**Belt-driven telescoping slide for student competition robots**

**Who needs it and why**
Student teams need their robot to reach out or lift well beyond its starting size. They want one ready-made module that bolts on and runs from one motor output.

**What it must do**
- Drive a tool 490 mm out and back under power.
- Lift 1 kg. It will also be used lying level; tell teams what it may carry that way.
- Cover the full travel in 1.2 s or less while lifting 1 kg.
- Report its position in steps of 0.5 mm or finer.

**Size and mass**
- Closed: at most 410 mm long, 85 mm high and 150 mm wide, loose leads aside. The whole robot must start inside an 18 in (457 mm) cube.
- Mass: at most 1.4 kg.

**What it fits**
- Robot frame: 4 mm holes on an 8 mm grid, 14 mm bores at 24 mm pitch, M4 screws.
- Tool: bolted to the moving end with M3 or M4 screws.
- Supply: 12 V battery, 20 A fuse, main switch and one reversible motor output.
- Controller: 3.3 V two-channel position input.

**Use**
- Indoors and dry, with some dust.
- Short matches with many starts and stops. Drivers will sometimes stall it against its ends.
- Teams service it with hex keys and a small spanner.

**Business**
- 200 a year.
- Middle price: cost matters, but a slide that fails in a match costs us the customer.
- Processes and suppliers are open.

---

**What the brief comes down to**

- Lifting sizes the drive. The payload weighs 9.8 N and the moving stages about 4 N, so the belt carries 14 N.
- A stall against the far stops sizes the structure.
- The travel is longer than the closed unit may be, so the slide must telescope more than once.

**Design decisions**

1. **Two stacked slides.** A bought three-member ball slide 300 mm long opens 320 mm. At that ratio, 490 mm needs a slide of about 460 mm, and the limit is 410. Two 300 mm slides, one on the other, offer 640 mm. I use 490 and keep the rest for stops and braking.

2. **One open belt for both stages.** Both its ends are clamped to the top stage. From the pulley's underside it passes two guide idlers, goes forward round the base's front idler, back round the middle stage's rear idler, forward round its front idler, and back to the top stage. The other end returns to the pulley's top. The tip moves one to one with the belt. A cascade, with a second belt, would share the stroke evenly, but its driven belt would move half as far with nearly twice the force. The price of one belt is that the freer slide moves first, so each slide needs its own far stop.

3. **Belt beside the slides.** The plates under and between the slides are 7 mm thick. Idlers there would need at least 12 mm for their 11.6 mm flanges, 10 mm more height over the two levels. The slanting belt spans from one level to the next would also run into the slides. I put all five idlers in one plane, 17.5 mm beside the rails' centre. The plates must then resist a twist. Each idler's guard has a bridge 0.6 mm outside the belt. The high guide idler's points up and to the rear, where the belt lies; pointing down like the low one's, it would leave only the bearing flanges to keep the belt on.

4. **Motor across the base.** Laid in line behind the slides and their end plates, its 109 mm body would make 315 + 109 = 424 mm, before any room for the pulley. Across the base the unit is 132 mm wide, and no motor lead moves with a stage.

5. **Pulley and gearing.** A 60-tooth, 2 mm pitch pulley moves 120 mm a turn. The gearmotor is 12 V, 13.7:1, 435 rpm unloaded.

| Pulley drive | Value |
|---|---|
| Lifting, 14 N × 19.1 mm | 0.27 N m |
| Near full reach, belt stretched (estimate) | 0.41 N m |
| Rated, taken as a quarter of stall | 0.45 N m |
| Stall | 1.8 N m, 94 N on the belt |

 At 0.27 N m the motor keeps 85% of its speed, about 740 mm/s, so 490 mm takes 0.66 s plus starting and slowing. A 30-tooth pulley would halve the torque but take 1.2 s before any starting or slowing.

6. **Idler screws.** The spans between stages slant more steeply as the slide opens, and this stretches the belt. I reckon 155 N in the tight run when stalled at the far stops, an estimate to be tested. An idler that turns the belt back bears 310 N, or 155 N on each of its two bearings. The load acts 5.5 mm from the plate: 310 × 5.5 = 1,705 N mm. That is about 560 MPa at an M4 screw's root, before preload; class 12.9 yields near 1,080. An M3 screw would reach about 1,280. Fatigue is still to be worked out: each full stroke puts 2 × 85 N on the idler, about 310 MPa at that root. If that is too much, a plain shank must cross there.

7. **Output shaft.** Stalled, the pulley bears 155 N and 61 N from two runs about 35° apart, together 208 N, 13.5 mm ahead of the front bearing. With bearings 11 mm apart, the front one takes 208 × 24.5 / 11 = 463 N. This is to be confirmed for the bought gearmotor.

8. **Ends of travel.** After 288 mm the lower slide's two idlers come level and the belt can pull it out no further, so a printed lug and a stop screw end that slide at 282. The upper slide ends at 240. Together they give 522 mm. The controller works from 5 to 495 mm, which leaves 27 mm to brake. It homes slowly on the shut stops.

9. **Five printed plates.** Each is PETG, 7 mm thick, which is also the width across flats of the M4 lock nut let into it. The twist is 310 × 17.5 mm = 5.4 N m. On the middle stage thick far walls beside both rails help the rail screws to take it; at the base's front a second bolt does. The plates' strength across the layers and their creep need sums before release. Moulding needs five tools for 200 shots each, and milling means pockets and windows from several sides. Printing needs neither, but asks for 45° ramps under walls and a chosen layer direction.

10. **Metal frame.** The base is a 48 × 12 × 2.5 mm channel in 6063-T6, 360 mm long, with the robot's hole grid. A 48 mm channel covers the front of the gearmotor. The block that carries the motor is milled 6061-T6.

**Making**

- Channels: extruded, sawn, drilled and milled, anodised.
- Motor block: milled from both faces, tapped, anodised.
- Plates: filament printed; brass bushes are melted in.
- Belt guards and clamps: laser-cut DC01 strip, bent, zinc plated.
- Bought: slides, gearmotor with encoder, hub, pulley, belt, flanged bearings, sleeves and fasteners.

**Assembly and service**

1. Build the idlers, then fit bushes, lock nuts and idlers to the plates.
2. Bolt the base plates to the channel.
3. Draw the lower slide out 310 mm, so that holes in its intermediate member uncover the inner rail screws. Screw the middle plates to its upper rail, and its lower rail to the base plates. Fit its stop screw afterwards, since the stop would prevent this opening.
4. Fit the upper slide and the top plate the same way.
5. Fit motor, block and motor channel, then pulley and hub, then the low guide idler.
6. Thread the belt, fold each end round its sleeve and clamp it. Moving a fold by one tooth takes up 1 mm; the shut belt is set to about 18 N.
7. Connect the two motor leads by 3.5 mm bullet plugs and the encoder by its four-way socket. Home the slide and set the limits.

The ball slides are replaced whole. Belt, idlers and motor come off with hex keys and a 7 mm spanner.

**Check against the brief**

- Travel 490 mm: met, between the controller's limits.
- Lift 1 kg: torque is sufficient over most of the travel, 0.27 N m against 0.45 rated. At full reach 0.41 N m is too near that assumed rating: the motor's maker must give the real one, and the lift is to be tested.
- Level use: missed until tested. Fully out, the slides bear much less lying flat than on edge, so no level payload is given yet.
- 1.2 s: to be tested; 0.66 s is running time alone.
- Position steps: met with 28 encoder counts a motor turn: 120 mm / (28 × 13.7) = 0.31 mm. Belt stretch adds an error at the tip.
- Closed size: met, 367 × 132 × 71 mm, over clamps, hub and the lowest guard.
- Mass: 1.2 kg estimated; to be weighed.
- Frame: met, by 4.1 mm holes at 8 mm and 14 mm bores at 24 mm. One guard hangs 4 mm below the channel and needs room beside the robot's beam.
- Tool: met, by two M3 holes 135 mm apart in the top rail, and M4 grid holes in the top plate.
- Supply and controller: met; stall draws 9.2 A.
- Indoor use: dust is to be tested, as belt and raceways are open.
- Many starts and stops: not shown. The belt's maker must confirm that 6 mm of width bears 85 N at each full reach and 155 N stalled; otherwise it must be wider.
- Stalls: missed at full speed, else to be tested. The lugs won't bear a run into the far stops at full speed, so the controller must slow down first; whether they bear a third of it needs a sum. A held stall heats the motor with 12 V × 9.2 A = 110 W, too little current for the fuse, so the controller must cut it, within a time to be asked of the motor's maker.
- Service tools: met.
- 200 a year: open; our own parts need no moulds, just an extrusion die for each channel section and simple bending and pressing tools. But a year takes only 33 kg and 9 kg of the two sections, and an extruder must first agree to that.
- Price: not costed; this must be done before release.

Weak spots: there is no brake, so current holds a lifted load. With the motor shorted it sinks at an estimated 0.13 m/s, near full reach 0.2; with the main switch off it runs down freely. Teams must lower it first. Belt and pulley have no finger cover.

Still to be done; the model below has none of it. Items 1 to 3 hold up its release, item 4 the first sale:

1. Add a changeover relay that shorts the motor when the main switch is off, so that the load sinks slowly then too. Its coil needs a switched 12 V feed that a falling load can't keep alive through the motor and bridge.
2. Cover the pulley and guide idlers, and shield the belt's nips at the other three idlers, within the 18 mm of width to spare and clear of the spans as they steepen.
3. Put a rubber buffer at each far stop, worked out for a full-speed run and then tested, and enlarge the stops to carry it: the lower lug and screw head overlap by only 4 × 3 mm. It takes some of the 27 mm for braking. Test the shut stops at full speed too.
4. Load the open slide level, flat and on edge, until it sags or binds, and give teams a safe payload for each.

design.py (build123d, millimetres) builds the pieces and their assembly, and ends with product, the parts list, where each made piece names the folder of its shop programs. Its other words: bodies: what moves as one, the first standing still; joins: how the copies of a body hold; joints: a tree, each at 0 in the pose drawn; flexible: thin and springy; stops: copies that meet at the end of a range; couples: gears, screws, belts and cables; followers: pushed along until they touch; cables: drawn only; order: each copy with the way it comes from, and how far; show: about six seconds of the product at work; stands: false if it is held, hung or bolted down; mounted: what a wall, door or bench holds; in_place: wound, tied or threaded where it sits; carries: the load of its use; yearly: how many are made in a year; spec: the ratings, loads, sizes and flows of such a product; drives: what moves each axis; tools: tool points with their payload; unit: two parts of one bought reducer or screw. Part 1 of 2:

FILE: design.py
"""Belt-driven telescoping slide: two bought three-member ball slides stacked on a perforated channel, run out and home by one open belt."""

import functools
import math

from build123d import *


# Frame system: 4 mm holes on an 8 mm grid, 14 mm bores at 24 mm
GRID = 8
GRID_HOLE = 4.1
BORE = 14
BORE_PITCH = 24
HUB_CIRCLE = GRID * math.sqrt(2)  # radius through the four holes of the 16 mm square
CHANNEL_W = 48
CHANNEL_WALL = 2.5
CHANNEL_R = 0.4
BASE_L = 360
BASE_H = 12
SIDE_HOLE_Z = 4
TOWER = 48  # the motor channel is as long and high as it is wide

# Fasteners
M3, M3_PITCH = 3, 0.5
M4, M4_PITCH = 4, 0.7
M3_CLEAR = 3.4
M4_CLEAR = 4.3
M3_SINK = 6.72  # ISO 10642 head
M4_SINK = 8.96
M4_NUT_AF = 7.1  # an ISO 10511 nut is pushed home in it
M4_WASHER = (9, 0.8)  # ISO 7089
BUSH_HOLE = {M3: 4, M4: 5}  # for heat-set brass bushes, whose knurls melt into it
BUSH_L = 5.7
SLEEVE_NUT_HEAD = 5.5
CAP_HEAD = 7  # ISO 4762 M4
LEAD_IN = 0.4  # chamfer on spigots, bores and pockets

# Bought slide, 20 x 16 x 300
RAIL_L = 300
RAIL_W = 20
RAIL_H = 7.5
RAIL_WEB = 2
RAIL_FLANGE = 2.4
RAIL_R = 0.4
SLIDE_H = 16
RAIL_HOLE_END = 15
RAIL_HOLE_INNER = 25  # lets the screws of two stacked rails miss each other
INNER_W = 12
INNER_H = 10
TROUGH_TOP = 9
TROUGH_FLOOR = 5
TROUGH_DEPTH = 2.5
BALL_D = 2.5
BALL_Y = 6.8  # ball rows from the slide's middle
BALL_Z = 5.3  # and from the back of the rail
BALL_PLAY = 0.05
TRACK_STROKE = 160  # of each of a slide's two ball tracks
ROW_L = 115
MEMBER_L = RAIL_L - 1  # its ends stay clear of the inserts' rims
ACCESS_HOLE = 7.5  # passes a rail screw's head
ACCESS_X = RAIL_HOLE_END + TRACK_STROKE - RAIL_L / 2  # from the member's middle: over the covered screws when the slide is right out
STAKES = (6, 203)  # marks of the staked stops, from the rail's stop end
STAKE_D = 2
STAKE_DEPTH = 0.5
STOP = (3, 4, 3)  # long, wide, high

# Printed inserts
INSERT_T = 7
LIP_H = 4
LIP_T = 2
INSERT_W = RAIL_W + 2 * LIP_T
INSERT_GRIP = 30  # length along the rail
FRONT_NOSE = 7  # length beyond the rail
REAR_NOSE = 8
INSERT_R = 1
LIP_PLAY = 0.25  # on the belt's side
WALL_PLAY = 0.1  # on the far side, where the rail is located and the belt's twist is taken
WALL_T = 5  # far wall of the rear middle insert, beside both rails
LUG_H = 11  # stop lugs on the far side; each meets the head of a stop screw at the other end of its slide
LUG_L = 6
LUG_GAP = 0.6  # to the rail that runs past
LOWER_LUG = 17  # its face from the rail's end
LOWER_LUG_R = 3  # at the root of that face
UPPER_LUG = 31
SEAT_W = 9  # of the wall that a stop screw stands on
SEAT_L = 22  # of that wall on the front base insert
LOWER_STROKE = 282  # between stops; when this slide runs ahead, its steepening span brakes the middle stage before the lug lands
UPPER_STROKE = 240
LOWER_STOP = RAIL_L - LOWER_STROKE - LOWER_LUG - CAP_HEAD / 2  # stop screws from the rail's end
UPPER_STOP = RAIL_L - UPPER_STROKE - UPPER_LUG - CAP_HEAD / 2
STOP_Y = (RAIL_W + SEAT_W) / 2  # and from its middle
EAR_W = 14  # of the front base insert, on its far side
POCKET_END = 0.4  # play at the rail's end
RELIEF_W = 16  # lets the intermediate member through an end rim
AXLE_IN = 6  # idler screw from the rail's end
AXLE_L = 30
AXLE_TIP = 5.7  # of it lies in the lock nut and beyond
NUT_WINDOW = 5.3
TIP_ROOM = 1.5  # beyond the window
ANCHOR_L = 40
ANCHOR_W = 31
ANCHOR_NOSE = 9
ANCHOR_R = 2
ANCHOR_WALL = ANCHOR_W - LIP_T - RAIL_W
ANCHOR_LUG_L = 10  # this lug picks up the middle stage at speed, so it is longer, and as wide as the far wall
BLIND_DEPTH = 4  # of the two grid holes over that lug, which leave its root whole
FLOOR_RELIEF = (5, RAIL_W / 2 + WALL_PLAY, 0.4)  # long, wide, deep, in the pocket beside that lug
POST_PITCH = 14

# Belt, 2 mm pitch round tooth, 6 wide
BELT_PITCH = 2
BELT_W = 6
BELT_BACK = 0.38  # outside the pitch line
BELT_LAND = 0.25  # inside it
BELT_TOOTH = 0.75
TOOTH_ROOT = 1.24
TOOTH_TIP = 0.6
FOLD_GAP = 0.7  # half the distance between the pitch lines where teeth lie in teeth
FOLD_R = 1.2
FRONT_TAIL = 27  # trimmed to end short of the idler at full reach
REAR_TAIL = 18
BELT_T = BELT_BACK + BELT_LAND + BELT_TOOTH
SPAN_STRANDS = 5

# Idlers, guards, posts and clamps
BEARING_BORE = 4  # MF104ZZ
BEARING_D = 10
BEARING_W = 4
BEARING_FLANGE = 11.6
BEARING_FLANGE_T = 0.8
BEARING_RING = 5.9
SHIM_D = 8
SHIM_T = 0.5
GUARD_T = 1
GUARD_W = 7
GUARD_REACH = 8
GUARD_R = 0.5
IDLER_STACK = 2 * (GUARD_T + SHIM_T + BEARING_W)
SLEEVE_D = 6
SLEEVE_L = 10
SLEEVE_BORE = 4.1
SLEEVE_CHAMFER = 0.2
IDLER_NUT = AXLE_L - AXLE_TIP - IDLER_STACK  # lock nuts from the insert's belt side
POST_STACK = M4_WASHER[1] + SLEEVE_L
POST_NUT = AXLE_L - AXLE_TIP - POST_STACK
CLAMP_T = 1.5
CLAMP_W = 10
CLAMP_GAP = 1.8  # squeezes the meshed belt, 2 thick, by a tenth
CLAMP_FOLD = 2.8  # middle of the fold from the belt's middle
CLAMP_SCREW = 7.5  # the screw, on the other side
CLINCH_HOLE = 5.4  # for a self-clinching M4 nut; the ear is narrow for it, so it is pressed in a close die
FRONT_CLAMP = 13  # from its post
REAR_CLAMP = 11

# Bought pulley and hub
PULLEY_TEETH = 60
PULLEY_R = PULLEY_TEETH * BELT_PITCH / (2 * math.pi)
PULLEY_FACE = 7
PULLEY_FLANGE = 41
PULLEY_FLANGE_T = 1.2
PULLEY_W = PULLEY_FACE + 2 * PULLEY_FLANGE_T
PULLEY_SINK = 4.4  # counterbores for the screw heads
PULLEY_BORE = 10  # clears the shaft
PULLEY_SEAT = 2  # depth of the seat for the hub's spigot
PULLEY_SPARE = 13.5  # radius of the four spare holes
GROOVE_MOUTH = 1.3  # round-tooth 2 mm form
GROOVE_R = 0.56
GROOVE_DEPTH = 0.85
HUB_D = 32
HUB_T = 8
HUB_CHAMFER = 0.3
HUB_SPIGOT = 1.5
HUB_SPIGOT_D = BORE - 0.2
HUB_ANGLE = 5
SLIT_W = 1.5
SLIT_R = 13.3
SLIT_FROM = 112
SLIT_TO = 155
SLIT_END = (-7.6, 1.8)
NOTCH = (4.8, 3.4)  # its inside corner
NOTCH_R = 1.1
NOTCH_TIP_R = 2
PINCH_Y = 7
PINCH_CLEAR = 3.2
PINCH_CLEAR_DEPTH = 6.6
PINCH_TAP_DEPTH = 13.2
HUB_AF = 7.04  # slides on the shaft's hexagon

# Motor block
BLOCK_W = CHANNEL_W - 2 * CHANNEL_WALL - 0.5
BLOCK_TOP = TOWER / 2 - CHANNEL_WALL
BLOCK_T = 12
BLOCK_PLATE = 4
BLOCK_POST = 11.5  # inner sides of the corner posts
BLOCK_ROOM = 37
BLOCK_R = 1.5
BLOCK_BORE = 12  # centres the gearbox's pilot

# Gearmotor: 36 mm face with four M4 on a 16 mm square, 8 mm rounded hexagon shaft
MOTOR_D = 36
PILOT_D = BLOCK_BORE - 0.05
PILOT_H = 2
FACE_THREAD = 7
SHAFT_D = 8
SHAFT_AF = 7
SHAFT_L = 23
GEARBOX_L = 40
GEARBOX_FRONT = 16
GEARBOX_REAR = 3
GEAR_MODULE = 0.6
SUN_TEETH = 17
RING_TEETH = 46
STAGE_RATIO = 1 + RING_TEETH / SUN_TEETH
SUN_D = SUN_TEETH * GEAR_MODULE
RING_D = RING_TEETH * GEAR_MODULE
PLANET_ORBIT = (SUN_D + RING_D) / 4
GEAR_W = 6
CARRIER_T = 3
CARRIER_PIN = 3
STAGE_L = 10
OUTPUT_BEARING = (16, 4)  # size 688
CAN_L = 56
CAN_WALL = 1.5
CAN_END = 3
FLUX_RING_T = 0.4
FLUX_RING_L = 42
MAGNET_BORE = 24
STACK_L = 26
STACK_AT = 22  # its middle from the can's front
ARMATURE_SHAFT = 3.2
COMMUTATOR_D = 8
BRUSH_AT = 47
CAP_D = 37
CAP_L = 13
CAP_WALL = 1.5
SOCKET = (4.2, 10.8, 7)  # takes a keyed JST XH plug, four ways
SOCKET_WALL = 0.8
SOCKET_R = 15.3
SOCKET_ANGLE = 65
CAP_NOSE_R = 20.5  # beside the leads
CAP_NOSE_W = 9
CAP_NOSE_ANGLE = 185
BOARD_T = 1.6
LEAD_D = 2.6
LEAD_R = 13  # where the two leads leave the cap
LEAD_ANGLES = (151, 169)
BULLET_D = 3.5
BULLET_SLEEVE = 5

# Places
BASE_Z = GUARD_REACH - SIDE_HOLE_Z  # the lowest belt guard hangs below the channel, beside the beam that this is bolted to
DECK_Z = BASE_Z + BASE_H
SHAFT_X = -TOWER / 2
SHAFT_Z = DECK_Z + TOWER / 2
SLIDE_Y = -13
SIDE_Y = SLIDE_Y - INSERT_W / 2
BELT_Y = SIDE_Y - IDLER_STACK / 2
LOWER_Z = DECK_Z + INSERT_T
UPPER_Z = LOWER_Z + SLIDE_H + INSERT_T
TOP_Z = UPPER_Z + SLIDE_H
LOWER_OUT = 26
UPPER_OUT = 66
REACH_OUT = LOWER_OUT + UPPER_OUT
LIMIT_MARGIN = 5  # the controller's limits lie inside the stops; only the slow homing run goes on to the shut ones
STROKE = 490  # between those limits; what is left to the far stops is room to brake
FIXED_X = RAIL_L - BASE_L  # rear ends of the rails
MIDDLE_X = FIXED_X - LOWER_OUT
TOP_X = MIDDLE_X - UPPER_OUT
FRONT_BOLTS = [(-43 * GRID, -2 * GRID), (-43 * GRID, GRID)]  # base inserts on the grid
REAR_BOLT = (-10 * GRID, -GRID)
END_BOLT = (-7 * GRID, -2 * GRID)

# Idlers as (x, z), and the way that each one's guard points
LOW_GUIDE = (-6 * GRID, BASE_Z + SIDE_HOLE_Z)
HIGH_GUIDE = (FIXED_X - AXLE_IN, DECK_Z + INSERT_T / 2)
BASE_FRONT = (FIXED_X - RAIL_L + AXLE_IN, DECK_Z + INSERT_T / 2)
MIDDLE_REAR = (MIDDLE_X - AXLE_IN, UPPER_Z - INSERT_T / 2)
MIDDLE_FRONT = (MIDDLE_X - RAIL_L + AXLE_IN, UPPER_Z - INSERT_T / 2)
IDLERS = [(LOW_GUIDE, 270), (HIGH_GUIDE, 45), (BASE_FRONT, 180), (MIDDLE_REAR, 0), (MIDDLE_FRONT, 180)]
FRONT_POST = (TOP_X - RAIL_HOLE_END - POST_PITCH / 2, TOP_Z + INSERT_T / 2)
REAR_POST = (TOP_X - RAIL_HOLE_END + POST_PITCH / 2, TOP_Z + INSERT_T / 2)
IDLER_TEETH_IN = BEARING_D / 2 + BELT_LAND + BELT_TOOTH  # pitch radius where the teeth ride on an idler
IDLER_BACK_IN = BEARING_D / 2 + BELT_BACK

UP = (Align.CENTER, Align.CENTER, Align.MIN)
DOWN = (Align.CENTER, Align.CENTER, Align.MAX)


def polar(radius, angle):
    return radius * math.cos(math.radians(angle)), radius * math.sin(math.radians(angle))


# ---------------------------------------------------------------- frame


def channel_section(height):
    """A channel that stands on its legs, across X."""
    with BuildSketch(Plane.YZ) as section:
        Rectangle(CHANNEL_W, height, align=(Align.CENTER, Align.MIN))
        Rectangle(CHANNEL_W - 2 * CHANNEL_WALL, height - CHANNEL_WALL, align=(Align.CENTER, Align.MIN), mode=Mode.SUBTRACT)
        fillet(section.vertices(), CHANNEL_R)
    return section.sketch


def grid_pattern(length):
    """Bores, holes and slots (each from one centre to the other) of a face that runs from x = 0 to -length."""
    bores = [(-x, 0) for x in range(BORE_PITCH, length, BORE_PITCH)]
    holes = [(-x, row * GRID) for x in range(GRID, length, GRID) if x % BORE_PITCH for row in (-2, -1, 1, 2)]
    slots = [((x, side * HUB_CIRCLE), (x, side * 2 * GRID)) for x, _ in bores for side in (-1, 1)]
    slots += [((x - HUB_CIRCLE, 0), (x - BORE_PITCH + HUB_CIRCLE, 0)) for x, _ in bores[:-1]]
    slots += [((bores[0][0] + HUB_CIRCLE, 0), (-GRID, 0)), ((bores[-1][0] - HUB_CIRCLE, 0), (GRID - length, 0))]
    return bores, holes, slots


def grid_sketch(length):
    bores, holes, slots = grid_pattern(length)
    with BuildSketch() as pattern:
        with Locations(*bores):
            Circle(BORE / 2)
        with Locations(*holes):
            Circle(GRID_HOLE / 2)
        for along_x in (True, False):
            for span in sorted({round(math.dist(a, b), 6) for a, b in slots if (a[1] == b[1]) == along_x}):
                with Locations(*[((a[0] + b[0]) / 2, (a[1] + b[1]) / 2) for a, b in slots if (a[1] == b[1]) == along_x and round(math.dist(a, b), 6) == span]):
                    SlotCenterToCenter(span, GRID_HOLE, rotation=0 if along_x else 90)
    return pattern.sketch


def make_base_channel():
    with BuildPart() as channel:
        extrude(channel_section(BASE_H), amount=BASE_L, dir=(-1, 0, 0))
        extrude(Plane.XY.offset(BASE_H) * grid_sketch(BASE_L), amount=-CHANNEL_WALL, mode=Mode.SUBTRACT)
        with BuildSketch(Plane.XZ):  # one row of holes in each leg
            with Locations((-BASE_L / 2, SIDE_HOLE_Z)), GridLocations(GRID, 0, BASE_L // GRID - 1, 1):
                Circle(GRID_HOLE / 2)
        extrude(amount=CHANNEL_W / 2, both=True, mode=Mode.SUBTRACT)
    return channel.part


def make_motor_channel():
    pattern = grid_sketch(TOWER)
    with BuildPart() as channel:
        extrude(channel_section(TOWER), amount=TOWER, dir=(-1, 0, 0))
        extrude(Plane.XY.offset(TOWER) * pattern, amount=-CHANNEL_WALL, mode=Mode.SUBTRACT)
        extrude(Plane((0, 0, TOWER / 2), (1, 0, 0), (0, -1, 0)) * pattern, amount=CHANNEL_W / 2, both=True, mode=Mode.SUBTRACT)
    return channel.part


def square(half_x, half_y):
    return [(half_x, half_y), (-half_x, half_y), (-half_x, -half_y), (half_x, -half_y)]


GEARBOX_HOLES = square(GRID, GRID)
BLOCK_GRID_HOLES = square(2 * GRID, GRID) + square(GRID, 2 * GRID)
BLOCK_FACE_HOLES = square(2 * GRID, 2 * GRID)
BLOCK_POST_HOLES = [(-2 * GRID, -GRID), (2 * GRID, -GRID)]  # x and z


def make_motor_block():
    """A plate with four corner posts; the outer face is z = 0, the shaft's axis is z."""
    with BuildPart() as block:
        with BuildSketch():
            with Locations((0, BLOCK_TOP)):
                RectangleRounded(BLOCK_W, BLOCK_TOP + TOWER / 2, BLOCK_R, align=(Align.CENTER, Align.MAX))
        extrude(amount=-BLOCK_T)
        with BuildSketch(Plane.XY.offset(-BLOCK_PLATE)):  # room for the gearbox between the posts
            Circle(BLOCK_ROOM / 2)
            Rectangle(2 * TOWER, 2 * BLOCK_POST)
            Rectangle(2 * BLOCK_POST, 2 * TOWER)
        extrude(amount=-BLOCK_T, mode=Mode.SUBTRACT)
        with Locations(Location((0, 0, -BLOCK_PLATE), (180, 0, 0))):
            CounterSinkHole(BLOCK_BORE / 2, BLOCK_BORE / 2 + LEAD_IN, counter_sink_angle=90)
        with Locations(*GEARBOX_HOLES):
            CounterSinkHole(M4_CLEAR / 2, M4_SINK / 2, counter_sink_angle=90)
        with Locations(*BLOCK_GRID_HOLES):
            Hole(GRID_HOLE / 2)
        with Locations(*BLOCK_FACE_HOLES):  # tapped
            Hole(M4 / 2)
        with BuildSketch(Plane.XZ):  # tapped through the posts, for the channels
            with Locations(*BLOCK_POST_HOLES):
                Circle(M4 / 2)
        extrude(amount=TOWER / 2, both=True, mode=Mode.SUBTRACT)
    return block.part


# ---------------------------------------------------------------- bought slides

RAIL_HOLES = (RAIL_HOLE_END, RAIL_HOLE_INNER, RAIL_L / 2, RAIL_L - RAIL_HOLE_END)


def make_outer_rail():
    """Its back lies on z = 0 and its stop end at x = 0."""
    with BuildPart() as rail:
        with BuildSketch(Plane.YZ) as section:
            Rectangle(RAIL_W, RAIL_H, align=(Align.CENTER, Align.MIN))
            with Locations((0, RAIL_WEB)):
                Rectangle(RAIL_W - 2 * RAIL_FLANGE, RAIL_H, align=(Align.CENTER, Align.MIN), mode=Mode.SUBTRACT)
            fillet(section.vertices(), RAIL_R)
            with Locations((-BALL_Y, BALL_Z), (BALL_Y, BALL_Z)):  # raceways
                Circle(BALL_D / 2 + BALL_PLAY, mode=Mode.SUBTRACT)
        extrude(amount=RAIL_L)
        with Locations(*[(x, 0, RAIL_WEB) for x in RAIL_HOLES]):  # for ISO 10642 M3
            CounterSinkHole(M3_CLEAR / 2, M3_SINK / 2, counter_sink_angle=90)
        with Locations(*[Location((x, side * RAIL_W / 2, BALL_Z), (side * 90, 0, 0)) for x in STAKES for side in (-1, 1)]):
            Cone(STAKE_D / 2, STAKE_D / 2 - STAKE_DEPTH, STAKE_DEPTH, align=UP, mode=Mode.SUBTRACT)
        with Locations(*[(STAKES[1] - k * (TRACK_STROKE + 2 * STOP[0]), 0, RAIL_WEB) for k in (0, 1)]):  # shut and open stop
            Box(*STOP, align=UP)
    return rail.part


def make_intermediate_member():
    row_z = SLIDE_H / 2 - BALL_Z
    with BuildPart() as member:
        with BuildSketch(Plane.YZ) as section:
            Rectangle(INNER_W, INNER_H)
            for side in (-1, 1):  # troughs
                top, floor = side * INNER_H / 2, side * (INNER_H / 2 - TROUGH_DEPTH)
                Polygon(*[(-TROUGH_TOP / 2, top), (-TROUGH_FLOOR / 2, floor), (TROUGH_FLOOR / 2, floor), (TROUGH_TOP / 2, top)][::side], align=None, mode=Mode.SUBTRACT)
            fillet(section.vertices(), RAIL_R)
            with GridLocations(2 * BALL_Y, 2 * row_z, 2, 2):  # raceways
                Circle(BALL_D / 2 - BALL_PLAY, mode=Mode.SUBTRACT)
        extrude(amount=MEMBER_L / 2, both=True)
        with Locations(*[(end * TRACK_STROKE / 2, side * BALL_Y, -end * row_z) for end in (-1, 1) for side in (-1, 1)]):  # where each rail always overlaps it
            Cylinder(BALL_D / 2, ROW_L, rotation=(0, 90, 0))
        with Locations(*[(end * (STAKES[1] - STOP[0] - RAIL_L / 2), 0, -end * (INNER_H / 2 - TROUGH_DEPTH + STOP[2] / 2)) for end in (-1, 1)]):  # between each rail's stops
            Box(*STOP)
        with Locations((-ACCESS_X, 0), (ACCESS_X, 0)):
            Hole(ACCESS_HOLE / 2)
    return member.part


# ---------------------------------------------------------------- printed inserts
# Each has its flat face on z = 0 and its pocket above; the rail ends at x = 0 and runs to +x. side is the belt's side in y.
# The belt pulls beside the rail. Its twist goes into the rail screws and the thick far wall, or the base's bolts; the thin lip stands clear.


def insert_blank(nose, side, relieved, length=None, width=INSERT_W, corner=INSERT_R):
    with BuildPart() as blank:
        with BuildSketch():
            with Locations((-nose, side * (INSERT_W - width) / 2)):
                RectangleRounded(length or nose + INSERT_GRIP, width, corner, align=(Align.MIN, Align.CENTER))
        extrude(amount=INSERT_T + LIP_H)
        with Locations((-POCKET_END, side * (LIP_PLAY - WALL_PLAY) / 2, INSERT_T)):  # pocket for the rail
            Box(2 * INSERT_GRIP, RAIL_W + LIP_PLAY + WALL_PLAY, LIP_H, align=(Align.MIN, Align.CENTER, Align.MIN), mode=Mode.SUBTRACT)
        chamfer([edge for edge in blank.edges().group_by(Axis.Z)[-1] if edge.center().X > -1 and abs(edge.center().Y) < RAIL_W / 2 + 0.5], LEAD_IN)
        if relieved:
            with Locations((0, 0, INSERT_T + RAIL_WEB)):
                Box(4 * nose, RELIEF_W, LIP_H, align=UP, mode=Mode.SUBTRACT)
    return blank.part


def far_wall(side, thickness):
    """It stands beside the rails on both faces of a middle insert, and grows out of the nose at 45 degrees, to print without support."""
    inner, outer = -side * (RAIL_W / 2 + WALL_PLAY), -side * (RAIL_W / 2 + thickness)
    with BuildPart() as wall:
        with BuildSketch(Plane.XY.offset(-LIP_H)):
            Polygon(*[(-WALL_T, inner), (thickness - WALL_T, outer), (INSERT_GRIP, outer), (INSERT_GRIP, inner)][::-side], align=None)
        extrude(amount=INSERT_T + 2 * LIP_H, dir=(0, 0, 1))
        chamfer([edge for edge in wall.edges().filter_by(Axis.X) if abs(edge.center().Y - inner) < 0.01], LEAD_IN)
        with BuildSketch(Plane.XZ):
            Polygon((-WALL_T, 0), (-WALL_T, -LIP_H), (0, -LIP_H), (-LIP_H, 0), align=None)
        extrude(amount=INSERT_W, both=True, mode=Mode.SUBTRACT)
    return wall.part


def stop_lug(face, length=LUG_L, wall=WALL_T, corner=0):
    """It ends its slide's stroke before the idlers meet. A ramp backs it."""
    with BuildPart() as lug:
        with BuildSketch(Plane.XZ.offset(-RAIL_W / 2 - LUG_GAP)):
            Polygon((face, INSERT_T), (face, INSERT_T + LUG_H), (face - length, INSERT_T + LUG_H), (face - length - LUG_H, INSERT_T), align=None)
        extrude(amount=wall - LUG_GAP, dir=(0, 1, 0))
        if corner:
            fillet(lug.edges().filter_by(Axis.Z).sort_by(Axis.Y)[-1], corner)
    return lug.part


def axle_room(x, side, nut=IDLER_NUT):
    """Hole for an M4 screw across an insert, and the window for its lock nut, whose two slanted walls keep the nut from turning."""
    corner = M4_NUT_AF / math.sqrt(3)
    seat = Plane((x, side * (INSERT_W / 2 - nut), 0), (-side, 0, 0), (0, side, 0))
    with BuildPart() as room:
        with BuildSketch(seat.offset(nut)):
            with Locations((0, INSERT_T / 2)):
                Circle(M4_CLEAR / 2)
        extrude(amount=-nut - NUT_WINDOW - TIP_ROOM)
        with BuildSketch(seat):
            Polygon((corner + LEAD_IN, 0), (corner, LEAD_IN), (corner, INSERT_T / 2), (corner / 2, INSERT_T),
                    (-corner / 2, INSERT_T), (-corner, INSERT_T / 2), (-corner, LEAD_IN), (-corner - LEAD_IN, 0), align=None)
        extrude(amount=-NUT_WINDOW)
    return room.part


def bush_room(x, y, thread, from_pocket, wall=0):
    """Hole through the plate, and any wall on it, for a heat-set bush, with a lead-in on the face that it goes in by."""
    r = BUSH_HOLE[thread] / 2
    with BuildPart() as room:
        with Locations(Location((x, y, INSERT_T + wall), (180, 0, 0)) if from_pocket else Location((x, y, -wall))):
            Cylinder(r, INSERT_T + 2 * wall, align=UP)
            Cone(r + LEAD_IN, r, LEAD_IN, align=UP)
    return room.part


def make_front_base_insert():
    blank = insert_blank(FRONT_NOSE, -1, True)
    rooms = [axle_room(AXLE_IN, -1), bush_room(RAIL_HOLE_INNER, 0, M3, True), bush_room(LOWER_STOP, STOP_Y, M4, True, LIP_H)]
    rooms += [bush_room(x + BASE_L, y - SLIDE_Y, M4, False) for x, y in FRONT_BOLTS]
    with BuildPart() as insert:
        with BuildSketch():  # the plate runs on under the far bolt
            with Locations((-FRONT_NOSE, -INSERT_W / 2)):
                RectangleRounded(FRONT_NOSE + INSERT_GRIP, INSERT_W + EAR_W, INSERT_R, align=(Align.MIN, Align.MIN))
        extrude(amount=INSERT_T)
        add(blank)
        with Locations((-FRONT_NOSE, RAIL_W / 2 + LUG_GAP, INSERT_T)):  # seat of the stop screw
            Box(SEAT_L, SEAT_W - LUG_GAP, LIP_H, align=Align.MIN)
        add(rooms, mode=Mode.SUBTRACT)
    return insert.part


def make_rear_base_insert():
    blank = insert_blank(REAR_NOSE, 1, False)
    rooms = [axle_room(AXLE_IN, 1), bush_room(RAIL_HOLE_END, 0, M3, True), bush_room(FIXED_X - REAR_BOLT[0], SLIDE_Y - REAR_BOLT[1], M4, False)]
    with BuildPart() as insert:
        add(blank)
        add(rooms, mode=Mode.SUBTRACT)
        with Locations((FIXED_X - END_BOLT[0], SLIDE_Y - END_BOLT[1], INSERT_T)):  # the end screw's head stands in a gap in the rim
            Box(2 * REAR_NOSE, CAP_HEAD + 1, LIP_H, align=UP, mode=Mode.SUBTRACT)
            Hole(M4_CLEAR / 2)
    return insert.part


def make_front_middle_insert():
    blank, wall = insert_blank(FRONT_NOSE, 1, False), far_wall(1, SEAT_W)
    rooms = [axle_room(AXLE_IN, 1), bush_room(RAIL_HOLE_END, 0, M3, True), bush_room(RAIL_HOLE_INNER, 0, M3, False), bush_room(UPPER_STOP, -STOP_Y, M4, False, LIP_H)]
    with BuildPart() as insert:
        add([blank, wall])
        add(rooms, mode=Mode.SUBTRACT)
    return insert.part


def make_rear_middle_insert():
    blank, wall, lug = insert_blank(REAR_NOSE, -1, True), far_wall(-1, WALL_T), stop_lug(LOWER_LUG)
    rooms = [axle_room(AXLE_IN, -1), bush_room(RAIL_HOLE_END, 0, M3, False), bush_room(RAIL_HOLE_INNER, 0, M3, True)]
    with BuildPart() as insert:
        add([blank, wall, lug])
        fillet(insert.edges().filter_by(Axis.Y).sort_by_distance((LOWER_LUG, STOP_Y, INSERT_T + LIP_H))[0], LOWER_LUG_R)
        add(rooms, mode=Mode.SUBTRACT)
        with Locations((FIXED_X - END_BOLT[0], END_BOLT[1] - SLIDE_Y)):  # spare hole on the grid
            Hole(M4_CLEAR / 2, 2 * INSERT_T)
    return insert.part


def make_anchor_block():
    blank, lug = insert_blank(ANCHOR_NOSE, -1, True, ANCHOR_L, ANCHOR_W, ANCHOR_R), stop_lug(UPPER_LUG, ANCHOR_LUG_L, ANCHOR_WALL, ANCHOR_R)
    rooms = [axle_room(RAIL_HOLE_END + side * POST_PITCH / 2, -1, POST_NUT) for side in (-1, 1)]
    first_x, row_y = GRID / 2 - ANCHOR_NOSE, ANCHOR_W - INSERT_W / 2 - GRID / 2
    with BuildPart() as anchor:
        add([blank, lug])
        add(rooms, mode=Mode.SUBTRACT)
        with Locations(Location((RAIL_HOLE_END, 0, 0), (180, 0, 0))):  # the sleeve nut goes in from the far face, so the screw draws its head home
            CounterSinkHole(BUSH_HOLE[M3] / 2, SLEEVE_NUT_HEAD / 2, INSERT_T, counter_sink_angle=90)
        with Locations(*[(first_x + k * GRID, row_y) for k in range(3)], *[(first_x, row_y - k * GRID) for k in (1, 2)]):  # grid holes for a tool
            Hole(GRID_HOLE / 2, INSERT_T + LIP_H)
        with Locations(*[(first_x + k * GRID, row_y) for k in (3, 4)]):  # the two over the lug are blind
            Cylinder(GRID_HOLE / 2, BLIND_DEPTH, align=UP, mode=Mode.SUBTRACT)
        with Locations((ANCHOR_L - ANCHOR_NOSE, 0, INSERT_T)):  # the rail stands clear here, so that a blow on the lug doesn't prise the wall off the plate
            Box(*FLOOR_RELIEF, align=(Align.MAX, Align.MIN, Align.MAX), mode=Mode.SUBTRACT)
    return anchor.part


# ---------------------------------------------------------------- belt hardware


def make_belt_guard():
    """A U of strip on the idler's screw, which runs along z; the bridge lies toward +x."""
    with BuildPart() as guard:
        with BuildSketch(Plane.XZ) as section:
            with Locations((GUARD_REACH, 0)):
                Rectangle(2 * GUARD_REACH, IDLER_STACK, align=(Align.MAX, Align.MIN))
            fillet(section.vertices().group_by(Axis.X)[-1], GUARD_R + GUARD_T)
            with Locations((GUARD_REACH - GUARD_T, GUARD_T)):
                RectangleRounded(3 * GUARD_REACH, IDLER_STACK - 2 * GUARD_T, GUARD_R, align=(Align.MAX, Align.MIN), mode=Mode.SUBTRACT)
        extrude(amount=GUARD_W / 2, both=True)
        with BuildSketch():  # round ends and the screw's hole
            Rectangle(GUARD_REACH, GUARD_W, align=(Align.MAX, Align.CENTER))
            Circle(GUARD_W / 2, mode=Mode.SUBTRACT)
            Circle(GRID_HOLE / 2)
        extrude(amount=IDLER_STACK, mode=Mode.SUBTRACT)
    return guard.part


def make_belt_clamp():
    """A strip folded round the doubled belt, which runs along x; the screw is the z axis, its head above."""
    fold = CLAMP_SCREW + CLAMP_FOLD
    with BuildPart() as clamp:
        with BuildSketch(Plane.YZ):
            with Locations((fold, 0)):
                Circle(CLAMP_GAP / 2 + CLAMP_T)
                Rectangle(fold + CLAMP_W / 2, CLAMP_GAP + 2 * CLAMP_T, align=(Align.MAX, Align.CENTER))
                Circle(CLAMP_GAP / 2, mode=Mode.SUBTRACT)
                Rectangle(fold + CLAMP_W / 2, CLAMP_GAP, align=(Align.MAX, Align.CENTER), mode=Mode.SUBTRACT)
        extrude(amount=CLAMP_W / 2, both=True)
        with BuildSketch():  # round ears
            Rectangle(CLAMP_W, CLAMP_W, align=(Align.CENTER, Align.MAX))
            Circle(CLAMP_W / 2, mode=Mode.SUBTRACT)
        extrude(amount=CLAMP_W, both=True, mode=Mode.SUBTRACT)
        Cylinder(M4_CLEAR / 2, CLAMP_W, align=UP, mode=Mode.SUBTRACT)
        Cylinder(CLINCH_HOLE / 2, CLAMP_W, align=DOWN, mode=Mode.SUBTRACT)  # for the self-clinching nut
    return clamp.part


def make_post_sleeve():
    with BuildPart() as sleeve:
        Cylinder(SLEEVE_D / 2, SLEEVE_L, align=UP)
        chamfer(sleeve.edges().filter_by(GeomType.CIRCLE), SLEEVE_CHAMFER)
        Hole(SLEEVE_BORE / 2)
    return sleeve.part


def make_pulley():
    """Its inner face lies on z = 0; the hub sits on the other."""
    tip, flank = PULLEY_R - BELT_LAND, GROOVE_R - GROOVE_DEPTH
    with BuildSketch() as groove:
        with BuildLine():
            Polyline((flank, GROOVE_R), (0, GROOVE_MOUTH / 2), (0, -GROOVE_MOUTH / 2), (flank, -GROOVE_R))
            ThreePointArc((flank, -GROOVE_R), (-GROOVE_DEPTH, 0), (flank, GROOVE_R))
        make_face()
    with BuildPart() as pulley:
        with BuildSketch(Plane.XY.offset(PULLEY_FLANGE_T)):
            Circle(tip)
            with PolarLocations(tip, PULLEY_TEETH):
                add(groove.sketch, mode=Mode.SUBTRACT)
        extrude(amount=PULLEY_FACE)
        with Locations((0, 0, 0), (0, 0, PULLEY_W - PULLEY_FLANGE_T)):
            Cylinder(PULLEY_FLANGE / 2, PULLEY_FLANGE_T, align=UP)
        Hole(PULLEY_BORE / 2)
        with Locations((0, 0, PULLEY_W)):  # takes the hub's spigot
            CounterSinkHole(BORE / 2, BORE / 2 + LEAD_IN, PULLEY_SEAT, counter_sink_angle=90)
        with PolarLocations(HUB_CIRCLE, 4):
            Hole(M4_CLEAR / 2)
            Cylinder(CAP_HEAD / 2 + 0.2, PULLEY_SINK, align=UP, mode=Mode.SUBTRACT)
        with PolarLocations(PULLEY_SPARE, 4, 45):
            Hole(GRID_HOLE / 2)
    return pulley.part


def hub_outline():
    with BuildSketch() as outline:
        Circle(HUB_D / 2)
        with PolarLocations(0, 2), Locations(NOTCH):  # notches for the pinch screws' heads
            RectangleRounded(HUB_D, HUB_D, NOTCH_R, align=(Align.MIN, Align.MIN), mode=Mode.SUBTRACT)
        fillet([v for v in outline.vertices() if abs(math.hypot(v.X, v.Y) - HUB_D / 2) < 0.01 and abs(v.Y) > 1], NOTCH_TIP_R)
    return outline.sketch


SLIT = [(0, SHAFT_AF / 2), polar(SLIT_R, SLIT_FROM), polar(SLIT_R, SLIT_TO), SLIT_END]  # middle line: straight, arc, straight


def make_hub():
    """Two hooked slits free two jaws, which the pinch screws draw onto the shaft. The pulley's face is z = 0."""
    outline = hub_outline()
    with BuildPart() as hub:
        Cylinder(HUB_SPIGOT_D / 2, HUB_SPIGOT, align=DOWN)
        chamfer(hub.edges().group_by(Axis.Z)[0], LEAD_IN)
        extrude(outline, amount=HUB_T, both=True, mode=Mode.INTERSECT)  # the notches run on through the spigot
        extrude(outline, amount=HUB_T)
        chamfer(hub.edges().group_by(Axis.Z)[-1], HUB_CHAMFER)
        with BuildSketch():
            RegularPolygon(HUB_AF / 2, 6, major_radius=False, rotation=30)  # 8 mm rounded hexagon shaft
            with PolarLocations(HUB_CIRCLE, 4):  # tapped
                Circle(M4 / 2)
            with PolarLocations(0, 2):
                for a, b in (SLIT[:2], SLIT[2:]):
                    with Locations(((a[0] + b[0]) / 2, (a[1] + b[1]) / 2)):
                        SlotCenterToCenter(math.dist(a, b), SLIT_W, rotation=math.degrees(math.atan2(b[1] - a[1], b[0] - a[0])))
                SlotArc(Edge.make_three_point_arc(SLIT[1], polar(SLIT_R, (SLIT_FROM + SLIT_TO) / 2), SLIT[2]), SLIT_W)
        extrude(amount=HUB_T, both=True, mode=Mode.SUBTRACT)
        with Locations(*pinch_places()):
            Cylinder(PINCH_CLEAR / 2, PINCH_CLEAR_DEPTH, align=DOWN, mode=Mode.SUBTRACT)
            Cylinder(M3 / 2, PINCH_TAP_DEPTH, align=DOWN, mode=Mode.SUBTRACT)  # tapped
    return hub.part


def pinch_places():
    return [Rot(0, 0, turn) * Location((NOTCH[0], PINCH_Y, HUB_T / 2), (0, 90, 0)) for turn in (0, 180)]


# ---------------------------------------------------------------- belt
# It is laid out in x and z as wheels (centre, pitch radius). The teeth are on the left; a negative radius turns right, with the back on the wheel.


def heading(first, second):
    """Direction of the run from one wheel to the next, in degrees."""
    (a, ra), (b, rb) = first, second
    return math.degrees(math.atan2(b[1] - a[1], b[0] - a[0]) - math.asin((rb - ra) / math.dist(a, b)))


def beside(point, way, along, left=0):
    return point[0] + polar(along, way)[0] - polar(left, way)[1], point[1] + polar(along, way)[1] + polar(left, way)[0]


DRIVE_WHEEL = ((SHAFT_X, SHAFT_Z), PULLEY_R)
FRONT_WAY = heading((FRONT_POST, FOLD_GAP), (MIDDLE_FRONT, IDLER_TEETH_IN))  # from each post along its run
REAR_WAY = heading(DRIVE_WHEEL, (REAR_POST, FOLD_GAP)) - 180


def belt_fold(post, way, clamp):
    """Out of the clamp, round the post, and back into the clamp."""
    edge = clamp - CLAMP_W / 2
    return [(beside(post, way, edge, FOLD_GAP + FOLD_R), -FOLD_R), (post, SLEEVE_D / 2 + BELT_LAND + BELT_TOOTH), (beside(post, way, edge, -FOLD_GAP - FOLD_R), -FOLD_R)]


def belt_stretches():
    """The pitch line as (start, direction, length, radius), run and wrap in turn; a run has no radius."""
    wheels = [
        (beside(FRONT_POST, FRONT_WAY, FRONT_TAIL, FOLD_GAP), 0), *belt_fold(FRONT_POST, FRONT_WAY, FRONT_CLAMP),
        (MIDDLE_FRONT, IDLER_TEETH_IN), (MIDDLE_REAR, -IDLER_BACK_IN), (BASE_FRONT, IDLER_TEETH_IN), (HIGH_GUIDE, -IDLER_BACK_IN), (LOW_GUIDE, IDLER_TEETH_IN), DRIVE_WHEEL,
        *belt_fold(REAR_POST, REAR_WAY, REAR_CLAMP), (beside(REAR_POST, REAR_WAY, REAR_TAIL, -FOLD_GAP), 0),
    ]
    ways = [heading(a, b) for a, b in zip(wheels, wheels[1:])]
    stretches = []
    for k, way in enumerate(ways):
        start, end = (beside(centre, way, 0, -radius) for centre, radius in wheels[k:k + 2])
        stretches.append((start, way, math.dist(start, end), None))
        if radius := wheels[k + 1][1]:
            stretches.append((end, way, abs(radius) * math.radians((ways[k + 1] - way) * math.copysign(1, radius) % 360), radius))
    return stretches


def on_belt(stretches, s, inward):
    """The point s along the belt, so far from the pitch line toward the teeth."""
    for start, way, length, radius in stretches:
        if s <= length + 1e-9:
            break
        s -= length
    if not radius:
        return beside(start, way, s, inward)
    return beside(beside(start, way, 0, radius), way + math.degrees(s / radius), 0, inward - radius)


@functools.cache
def belt_layout():
    """The stretches, the distance along the belt at which each begins, the teeth, and where each of BELT_LENGTHS begins and ends."""
    stretches = belt_stretches()
    marks = [sum(stretch[2] for stretch in stretches[:k]) for k in range(len(stretches) + 1)]
    wrap = next(k for k, stretch in enumerate(stretches) if stretch[3] == PULLEY_R)
    groove = marks[wrap] + PULLEY_R * math.radians((HUB_ANGLE + 90 - stretches[wrap][1]) % 360)  # a tooth lies in this groove of the pulley
    teeth = [s for k in range(int(marks[-1] / BELT_PITCH)) if marks[3] < (s := groove % BELT_PITCH + k * BELT_PITCH) < marks[-4]]
    front = [s for tooth in teeth if 1 < (s := marks[1] + marks[6] - tooth + BELT_PITCH / 2) < teeth[0] - 1.5]  # the tails' teeth lie between those of the runs
    rear = [s for tooth in teeth if teeth[-1] + 1.5 < (s := marks[-2] + marks[-7] - tooth + BELT_PITCH / 2) < marks[-1] - 1]
    ends = [0]
    lands = [tooth + BELT_PITCH / 2 for tooth in teeth]
    for start, end in ((marks[6] + CLAMP_W, marks[7]), (marks[10], marks[11]), (marks[18], marks[19] - CLAMP_W)):  # the three spans, from clamp or wheel to wheel or clamp
        ends += [min(s for s in lands if s > start), max(s for s in lands if s < end)]
    return stretches, marks, sorted(front + teeth + rear), [*ends, marks[-1]]


# One belt, uncut, which runs over all its wheels. Four lengths of it stay with a stage, and are drawn with their teeth.
# The three spans between them grow and shrink as it runs, so they are drawn smooth, among the cables
BELT_LENGTHS = ["Belt front fold", "Belt middle loop", "Belt base loop", "Belt rear fold"]


def make_belt_length(name):
    stretches, marks, teeth, ends = belt_layout()
    first, last = ends[2 * BELT_LENGTHS.index(name):][:2]
    tooth = [(-TOOTH_ROOT / 2, BELT_LAND), (-TOOTH_TIP / 2, BELT_LAND + BELT_TOOTH), (TOOTH_TIP / 2, BELT_LAND + BELT_TOOTH), (TOOTH_ROOT / 2, BELT_LAND)]
    toothed = [(first, -BELT_BACK), (first, BELT_LAND), *[(s + u, h) for s in teeth if first < s < last for u, h in tooth], (last, BELT_LAND), (last, -BELT_BACK)]
    edges = Wire.make_polygon([on_belt(stretches, s, h) for s, h in toothed], close=False).edges()
    for stretch, a, b in zip(stretches, marks, marks[1:]):  # the smooth back
        if (a := max(a, first)) < (b := min(b, last)):
            start, middle, end = (on_belt(stretches, s, -BELT_BACK) for s in (a, (a + b) / 2, b))
            edges.append(Edge.make_three_point_arc(start, middle, end) if stretch[3] else Edge.make_line(start, end))
    with BuildPart() as belt:
        extrude(Face(Wire(edges)), amount=BELT_W, dir=(0, 0, 1))
    return belt.part


# ---------------------------------------------------------------- bought gearmotor: its face lies on z = 0, the shaft points to +z

OUTPUT_CARRIER_Z = -GEARBOX_FRONT - 1  # front faces of the two carriers
FIRST_CARRIER_Z = OUTPUT_CARRIER_Z - STAGE_L
CAP_Z = -GEARBOX_L - CAN_L
STACK_Z = -GEARBOX_L - STACK_AT


def make_gearbox_case():
    with BuildPart() as case:
        Cylinder(MOTOR_D / 2, GEARBOX_L, align=DOWN)
        chamfer(case.edges().filter_by(GeomType.CIRCLE), 0.4)
        Cylinder(PILOT_D / 2, PILOT_H, align=UP)
        chamfer(case.edges().group_by(Axis.Z)[-1], 0.3)
        Hole(SHAFT_D / 2 + 0.2)
        with Locations((0, 0, -1)):  # bearing seat
            Cylinder(OUTPUT_BEARING[0] / 2, GEARBOX_L, align=DOWN, mode=Mode.SUBTRACT)
        with Locations((0, 0, -GEARBOX_FRONT)):  # ring gear, at its pitch circle
            Cylinder(RING_D / 2, GEARBOX_L - GEARBOX_FRONT - GEARBOX_REAR, align=DOWN, mode=Mode.SUBTRACT)
        with Locations(*GEARBOX_HOLES):  # tapped
            Hole(M4 / 2, FACE_THREAD)
    return case.part


def make_output_bearing():
    with BuildPart() as bearing:
        Cylinder(OUTPUT_BEARING[0] / 2, OUTPUT_BEARING[1], align=DOWN)
        Hole(SHAFT_D / 2 + 0.02)
    return bearing.part


def carrier_plate(front):
    with BuildPart() as carrier:
        with Locations((0, 0, front)):
            Cylinder(RING_D / 2 - 1, CARRIER_T, align=DOWN)
            with PolarLocations(PLANET_ORBIT, 3):
                Cylinder(CARRIER_PIN / 2, CARRIER_T + GEAR_W, align=DOWN)
    return carrier.part


def make_output_shaft():
    plate = carrier_plate(OUTPUT_CARRIER_Z)
    with BuildPart() as shaft:
        with BuildSketch(Plane.XY.offset(PILOT_H)):
            RegularPolygon(SHAFT_AF / 2, 6, major_radius=False, rotation=30)
            Circle(SHAFT_D / 2, mode=Mode.INTERSECT)
        extrude(amount=SHAFT_L - PILOT_H)
        with Locations((0, 0, PILOT_H)):
            Cylinder(SHAFT_D / 2, PILOT_H - OUTPUT_CARRIER_Z, align=DOWN)
        add(plate)
        with Locations((0, 0, SHAFT_L)):  # tapped in its end
            Hole(M4 / 2, 2 * FACE_THREAD)
    return shaft.part


def make_first_carrier():
    plate = carrier_plate(FIRST_CARRIER_Z)
    with BuildPart() as carrier:
        add(plate)
        with Locations((0, 0, FIRST_CARRIER_Z)):  # sun of the second stage, at its pitch circle
            Cylinder(SUN_D / 2, STAGE_L - CARRIER_T - 0.1, align=UP)
    return carrier.part


def make_planet():
    with BuildPart() as planet:
        Cylinder((RING_D - SUN_D) / 4 - 0.05, GEAR_W, align=DOWN)
        Hole(CARRIER_PIN / 2)
    return planet.part


def make_motor_can():
    with BuildPart() as can:
        with Locations((0, 0, -GEARBOX_L)):
            Cylinder(MOTOR_D / 2, CAN_L, align=DOWN)
        chamfer(can.edges().filter_by(GeomType.CIRCLE), 0.5)
        with Locations((0, 0, -GEARBOX_L - 0.5)):  # flux ring
            Cylinder(MOTOR_D / 2 + FLUX_RING_T, FLUX_RING_L, align=DOWN)
        with Locations((0, 0, -GEARBOX_L - CAN_END)):
            Cylinder(MOTOR_D / 2 - CAN_WALL, CAN_L - 2 * CAN_END, align=DOWN, mode=Mode.SUBTRACT)
        Hole(ARMATURE_SHAFT / 2 + 0.02, 2 * (GEARBOX_L + CAN_L))
        with Locations((0, 0, -GEARBOX_L - BRUSH_AT)), PolarLocations(MOTOR_D / 2, 2, 80):  # cooling slots
            Box(2 * CAN_END, 8, 4, mode=Mode.SUBTRACT)
    return can.part


def make_field_magnet():
    with BuildPart() as magnet:
        with BuildSketch(Plane.XZ):
            with Locations((MAGNET_BORE / 2, STACK_Z)):
                Rectangle((MOTOR_D - MAGNET_BORE) / 2 - CAN_WALL, STACK_L + 4, align=(Align.MIN, Align.CENTER))
        revolve(axis=Axis.Z, revolution_arc=140)
    return magnet.part


def make_brush():
    with BuildPart() as brush:
        with Locations((COMMUTATOR_D / 2 + 0.02, 0, -GEARBOX_L - BRUSH_AT)):
            Box((MOTOR_D - COMMUTATOR_D) / 2 - CAN_WALL - 0.1, 3, 5, align=(Align.MIN, Align.CENTER, Align.CENTER))
    return brush.part


def make_armature():
    pinion = FIRST_CARRIER_Z - CARRIER_T - 0.1
    with BuildPart() as armature:
        with Locations((0, 0, STACK_Z)):
            Cylinder(MAGNET_BORE / 2 - 0.4, STACK_L)  # laminations
            with PolarLocations(MAGNET_BORE / 2, 5):
                Box(6, 2, STACK_L, mode=Mode.SUBTRACT)
            Cylinder(MAGNET_BORE / 2 - 2.5, STACK_L + 10)  # windings
        with Locations((0, 0, pinion)):
            Cylinder(SUN_D / 2, GEAR_W, align=DOWN)  # sun of the first stage
            Cylinder(ARMATURE_SHAFT / 2, pinion - CAP_Z + 8, align=DOWN)
        with Locations((0, 0, -GEARBOX_L - BRUSH_AT)):
            Cylinder(COMMUTATOR_D / 2, 2 * (CAN_L - CAN_END - BRUSH_AT) - 0.2)
        with Locations((0, 0, CAP_Z - 5)):  # encoder magnet
            Cylinder(7, 3, align=DOWN)
    return armature.part


def make_encoder_board():
    with BuildPart() as board:
        with Locations((0, 0, CAP_Z)):
            Cylinder(CAP_D / 2 - CAP_WALL - 0.5, BOARD_T, align=DOWN)
            Hole(ARMATURE_SHAFT)
            with Locations(*[Rot(0, 0, turn) * Pos(9, 0, -BOARD_T) for turn in (-45, -135)]):  # Hall sensors
                Box(1.5, 4, 6, align=DOWN)
    return board.part


def make_encoder_cap():
    depth, width, length = SOCKET
    with BuildPart() as cap:
        with Locations((0, 0, CAP_Z)):
            Cylinder(CAP_D / 2, CAP_L, align=DOWN)
            fillet(cap.edges().group_by(Axis.Z)[0], 1)
        with BuildSketch(Plane.XY.offset(CAP_Z)):
            with PolarLocations(CAP_NOSE_R - CAP_NOSE_W / 2, 1, CAP_NOSE_ANGLE):
                RectangleRounded(CAP_NOSE_W, CAP_NOSE_W, 1)
        extrude(amount=1 - CAP_L)
        with Locations((0, 0, CAP_Z)):
            Cylinder(CAP_D / 2 - CAP_WALL, CAP_L - CAP_WALL, align=DOWN, mode=Mode.SUBTRACT)
        with Locations(Rot(0, 0, SOCKET_ANGLE) * Pos(SOCKET_R, 0, CAP_Z - CAP_L)):  # the encoder's socket, with its key slot
            Box(depth + 2 * SOCKET_WALL, width + 2 * SOCKET_WALL, CAP_L - BOARD_T - 0.1, align=UP)
            Box(depth, width, length, align=UP, mode=Mode.SUBTRACT)
            Box(depth / 2 + 0.5, 1.5, length, align=(Align.MAX, Align.CENTER, Align.MIN), mode=Mode.SUBTRACT)
        with Locations(*[(*polar(LEAD_R, angle), CAP_Z - CAP_L) for angle in LEAD_ANGLES]):  # the cap grips the leads
            Cylinder(LEAD_D / 2 + 0.05, CAP_WALL, align=UP, mode=Mode.SUBTRACT)
    return cap.part


# ---------------------------------------------------------------- standard parts


def make_cap_screw(d, length):
    head, key = {3: (5.5, 2.5), 4: (CAP_HEAD, 3)}[d]
    with BuildPart() as screw:
        Cylinder(head / 2, d, align=UP)
        Cylinder(d / 2, length, align=DOWN)
        chamfer(screw.edges().group_by(Axis.Z)[0] + screw.edges().group_by(Axis.Z)[-1], d / 10)
        with BuildSketch(Plane.XY.offset(d)):
            RegularPolygon(key / 2, 6, major_radius=False)
        extrude(amount=-0.55 * d, mode=Mode.SUBTRACT)
    return screw.part


def make_sunk_screw(d, length):
    head, key = {3: (M3_SINK, 2), 4: (M4_SINK, 2.5)}[d]
    with BuildPart() as screw:
        Cone(d / 2, head / 2, (head - d) / 2, align=DOWN)
        Cylinder(d / 2, length, align=DOWN)
        chamfer(screw.edges().group_by(Axis.Z)[0], d / 10)
        with BuildSketch():
            RegularPolygon(key / 2, 6, major_radius=False)
        extrude(amount=-0.44 * d, mode=Mode.SUBTRACT)
    return screw.part

def make_lock_nut():
    flats, hexagon, height = 7, 3.2, 5  # ISO 10511 M4
    with BuildPart() as nut:
        with BuildSketch():
            RegularPolygon(flats / 2, 6, major_radius=False)
        extrude(amount=hexagon)
        Cylinder(0.47 * flats, height, align=UP)
        fillet(nut.edges().group_by(Axis.Z)[-1], M4 / 8)
        Hole(M4 / 2)
    return nut.part


def make_clinch_nut():
    with BuildPart() as nut:
        Cylinder(7.9 / 2, 2, align=UP)
        Cylinder(CLINCH_HOLE / 2, 0.9, align=DOWN)
        Hole(M4 / 2)
    return nut.part


def make_bush(d):
    with BuildPart() as bush:
        Cylinder(BUSH_HOLE[d] / 2, BUSH_L, align=DOWN)
        Hole(d / 2)
    return bush.part


def make_sleeve_nut():
    with BuildPart() as nut:
        Cylinder(BUSH_HOLE[M3] / 2, BUSH_L, align=DOWN)
        Cone(BUSH_HOLE[M3] / 2, SLEEVE_NUT_HEAD / 2, (SLEEVE_NUT_HEAD - BUSH_HOLE[M3]) / 2, align=DOWN)
        CounterSinkHole(M3 / 2, M3 / 2 + LEAD_IN, counter_sink_angle=90)
    return nut.part


def make_washer():
    with BuildPart() as washer:
        Cylinder(M4_WASHER[0] / 2, M4_WASHER[1], align=UP)
        Hole(M4_CLEAR / 2)
    return washer.part


def make_shim():
    with BuildPart() as shim:
        Cylinder(SHIM_D / 2, SHIM_T, align=UP)
        Hole(BEARING_BORE / 2 + 0.03)
    return shim.part


def make_inner_ring():
    with BuildPart() as ring:
        Cylinder(BEARING_RING / 2, BEARING_W, align=UP)
        Hole(BEARING_BORE / 2 + 0.01)
    return ring.part


def make_outer_ring():
    """With its balls and shields; the flange lies on z = 0."""
    with BuildPart() as ring:
        Cylinder(BEARING_D / 2, BEARING_W, align=UP)
        Cylinder(BEARING_FLANGE / 2, BEARING_FLANGE_T, align=UP)
        with Locations((0, 0, 0), (0, 0, BEARING_W)):  # the shields lie back from the faces
            Cylinder(SHIM_D / 2 + 0.3, 0.6, mode=Mode.SUBTRACT)
        Hole(BEARING_RING / 2 + 0.03)
    return ring.part


def make_bullet():
    with BuildPart() as bullet:
        Cylinder(BULLET_SLEEVE / 2, 14, align=UP)
        Cylinder(BULLET_D / 2, 22, align=UP)
        fillet(bullet.edges().group_by(Axis.Z)[-1], 1)
    return bullet.part


# ---------------------------------------------------------------- assembly

FLIP = Rot(0, 180, 0)


def across(x, y, z, turn=0):
    """A place whose z axis points to the belt's side."""
    return Pos(x, y, z) * Rot(90, 0, 0) * Rot(0, 0, turn)


MOTOR_AT = across(SHAFT_X, BLOCK_PLATE - CHANNEL_W / 2, SHAFT_Z)
BLOCK_AT = across(SHAFT_X, -CHANNEL_W / 2, SHAFT_Z)
SHAFT_AT = MOTOR_AT * Rot(0, 0, HUB_ANGLE)
PULLEY_AT = across(SHAFT_X, BELT_Y + PULLEY_W / 2, SHAFT_Z, HUB_ANGLE)
HUB_AT = PULLEY_AT * Pos(0, 0, PULLEY_W)
RAILS_AT = [  # from the fixed rail up
    Pos(FIXED_X - RAIL_L, SLIDE_Y, LOWER_Z),
    Pos(MIDDLE_X, SLIDE_Y, LOWER_Z + SLIDE_H) * FLIP,
    Pos(MIDDLE_X - RAIL_L, SLIDE_Y, UPPER_Z),
    Pos(TOP_X, SLIDE_Y, TOP_Z) * FLIP,
]
RAIL_SCREWS_AT = [rail * Pos(x, 0) for rail in RAILS_AT[:3] for x in (RAIL_HOLE_INNER, RAIL_L - RAIL_HOLE_END)] + [RAILS_AT[3] * Pos(RAIL_HOLE_END, 0)]  # on the rails' backs
MEMBERS_AT = [Pos(x - RAIL_L / 2, SLIDE_Y, z + SLIDE_H / 2) for x, z in ((FIXED_X, LOWER_Z), (MIDDLE_X, UPPER_Z))]
STOPS_AT = [Pos(x - RAIL_L + stop, SLIDE_Y + STOP_Y, z + LIP_H) for x, stop, z in ((FIXED_X, LOWER_STOP, LOWER_Z), (MIDDLE_X, UPPER_STOP, UPPER_Z))]
AXLES_AT = [across(x, SIDE_Y, z, turn) for (x, z), turn in IDLERS]
POSTS_AT = [across(x, SIDE_Y, z) for x, z in (FRONT_POST, REAR_POST)]
AXLE_HEADS = [(x, SIDE_Y - IDLER_STACK, z) for (x, z), _ in IDLERS[1:]] + [(x, SIDE_Y - POST_STACK, z) for x, z in (FRONT_POST, REAR_POST)]
BEARINGS_AT = [axle * place for axle in AXLES_AT for place in (Pos(0, 0, GUARD_T + SHIM_T), Pos(0, 0, IDLER_STACK - GUARD_T - SHIM_T) * FLIP)]
BELT_AT = across(0, BELT_Y + BELT_W / 2, 0)
CLAMPS_AT = [  # the front one has its screw's head above, the rear one below
    Pos(x, BELT_Y - CLAMP_SCREW, z) * Rot(0, 180 - way, 0)
    for post, way, clamp in ((FRONT_POST, FRONT_WAY, FRONT_CLAMP), (REAR_POST, REAR_WAY, REAR_CLAMP))
    for x, z in [beside(post, way, clamp)]
]
BLOCK_SCREWS = [(SHAFT_X + side * 2 * GRID, -2 * GRID) for side in (-1, 1)]
BULLETS = [(-190, 52), (-190, 60)]

if __name__ == "__main__":
    rail, member = make_outer_rail(), make_intermediate_member()
    guard, clamp, sleeve, shim, washer = make_belt_guard(), make_belt_clamp(), make_post_sleeve(), make_shim(), make_washer()
    inner_ring, outer_ring, clinch_nut = make_inner_ring(), make_outer_ring(), make_clinch_nut()
    m3_bush, m4_bush, m4_nut = make_bush(M3), make_bush(M4), make_lock_nut()
    rail_screw, motor_screw, insert_screw = make_sunk_screw(3, 8), make_sunk_screw(4, 10), make_cap_screw(4, 8)
    pinch_screw, clamp_screw, frame_screw, pulley_screw, axle_screw = make_cap_screw(3, 12), make_cap_screw(4, 10), make_cap_screw(4, 12), make_cap_screw(4, 12), make_cap_screw(4, AXLE_L)
    planet, bearing, magnet, brush, bullet = make_planet(), make_output_bearing(), make_field_magnet(), make_brush(), make_bullet()
    assembly = Compound(children=[
        Pos(0, 0, BASE_Z) * make_base_channel(),  # Base channel-1
        Pos(SHAFT_X, TOWER / 2, DECK_Z) * Rot(0, 0, 90) * make_motor_channel(),  # Motor channel-1
        BLOCK_AT * make_motor_block(),  # Motor block-1
        *[Pos(x, y, DECK_Z + TOWER) * frame_screw for x, y in BLOCK_SCREWS],  # Frame screw
        *[Pos(x, y, DECK_Z - CHANNEL_WALL) * FLIP * frame_screw for x, y in BLOCK_SCREWS],  # Frame screw
        *[BLOCK_AT * Pos(x, y) * motor_screw for x, y in GEARBOX_HOLES],  # Motor screw
        MOTOR_AT * make_gearbox_case(),  # Gearbox case-1
        *[MOTOR_AT * Pos(0, 0, z) * bearing for z in (-1, OUTPUT_BEARING[1] - GEARBOX_FRONT)],  # Output bearing
        SHAFT_AT * make_output_shaft(),  # Output shaft-1
        SHAFT_AT * make_first_carrier(),  # First carrier-1
        *[SHAFT_AT * Pos(0, 0, z - CARRIER_T) * place * planet for z in (OUTPUT_CARRIER_Z, FIRST_CARRIER_Z) for place in PolarLocations(PLANET_ORBIT, 3)],  # Planet
        MOTOR_AT * make_motor_can(),  # Motor can-1
        *[MOTOR_AT * Rot(0, 0, turn) * magnet for turn in (20, 200)],  # Field magnet
        *[MOTOR_AT * Rot(0, 0, turn) * brush for turn in (0, 180)],  # Brush
        MOTOR_AT * make_armature(),  # Armature-1
        MOTOR_AT * make_encoder_board(),  # Encoder board-1
        MOTOR_AT * make_encoder_cap(),  # Encoder cap-1
        PULLEY_AT * make_pulley(),  # Pulley-1
        HUB_AT * make_hub(),  # Hub-1
        *[PULLEY_AT * place * Pos(0, 0, PULLEY_SINK) * FLIP * pulley_screw for place in PolarLocations(HUB_CIRCLE, 4)],  # Pulley screw
        *[HUB_AT * place * pinch_screw for place in pinch_places()],  # Pinch screw
        Pos(FIXED_X - RAIL_L, SLIDE_Y, DECK_Z) * make_front_base_insert(),  # Front base insert-1
        Pos(FIXED_X, SLIDE_Y, DECK_Z) * Rot(0, 0, 180) * make_rear_base_insert(),  # Rear base insert-1
        Pos(MIDDLE_X - RAIL_L, SLIDE_Y, UPPER_Z) * Rot(180, 0, 0) * make_front_middle_insert(),  # Front middle insert-1
        Pos(MIDDLE_X, SLIDE_Y, UPPER_Z) * FLIP * make_rear_middle_insert(),  # Rear middle insert-1
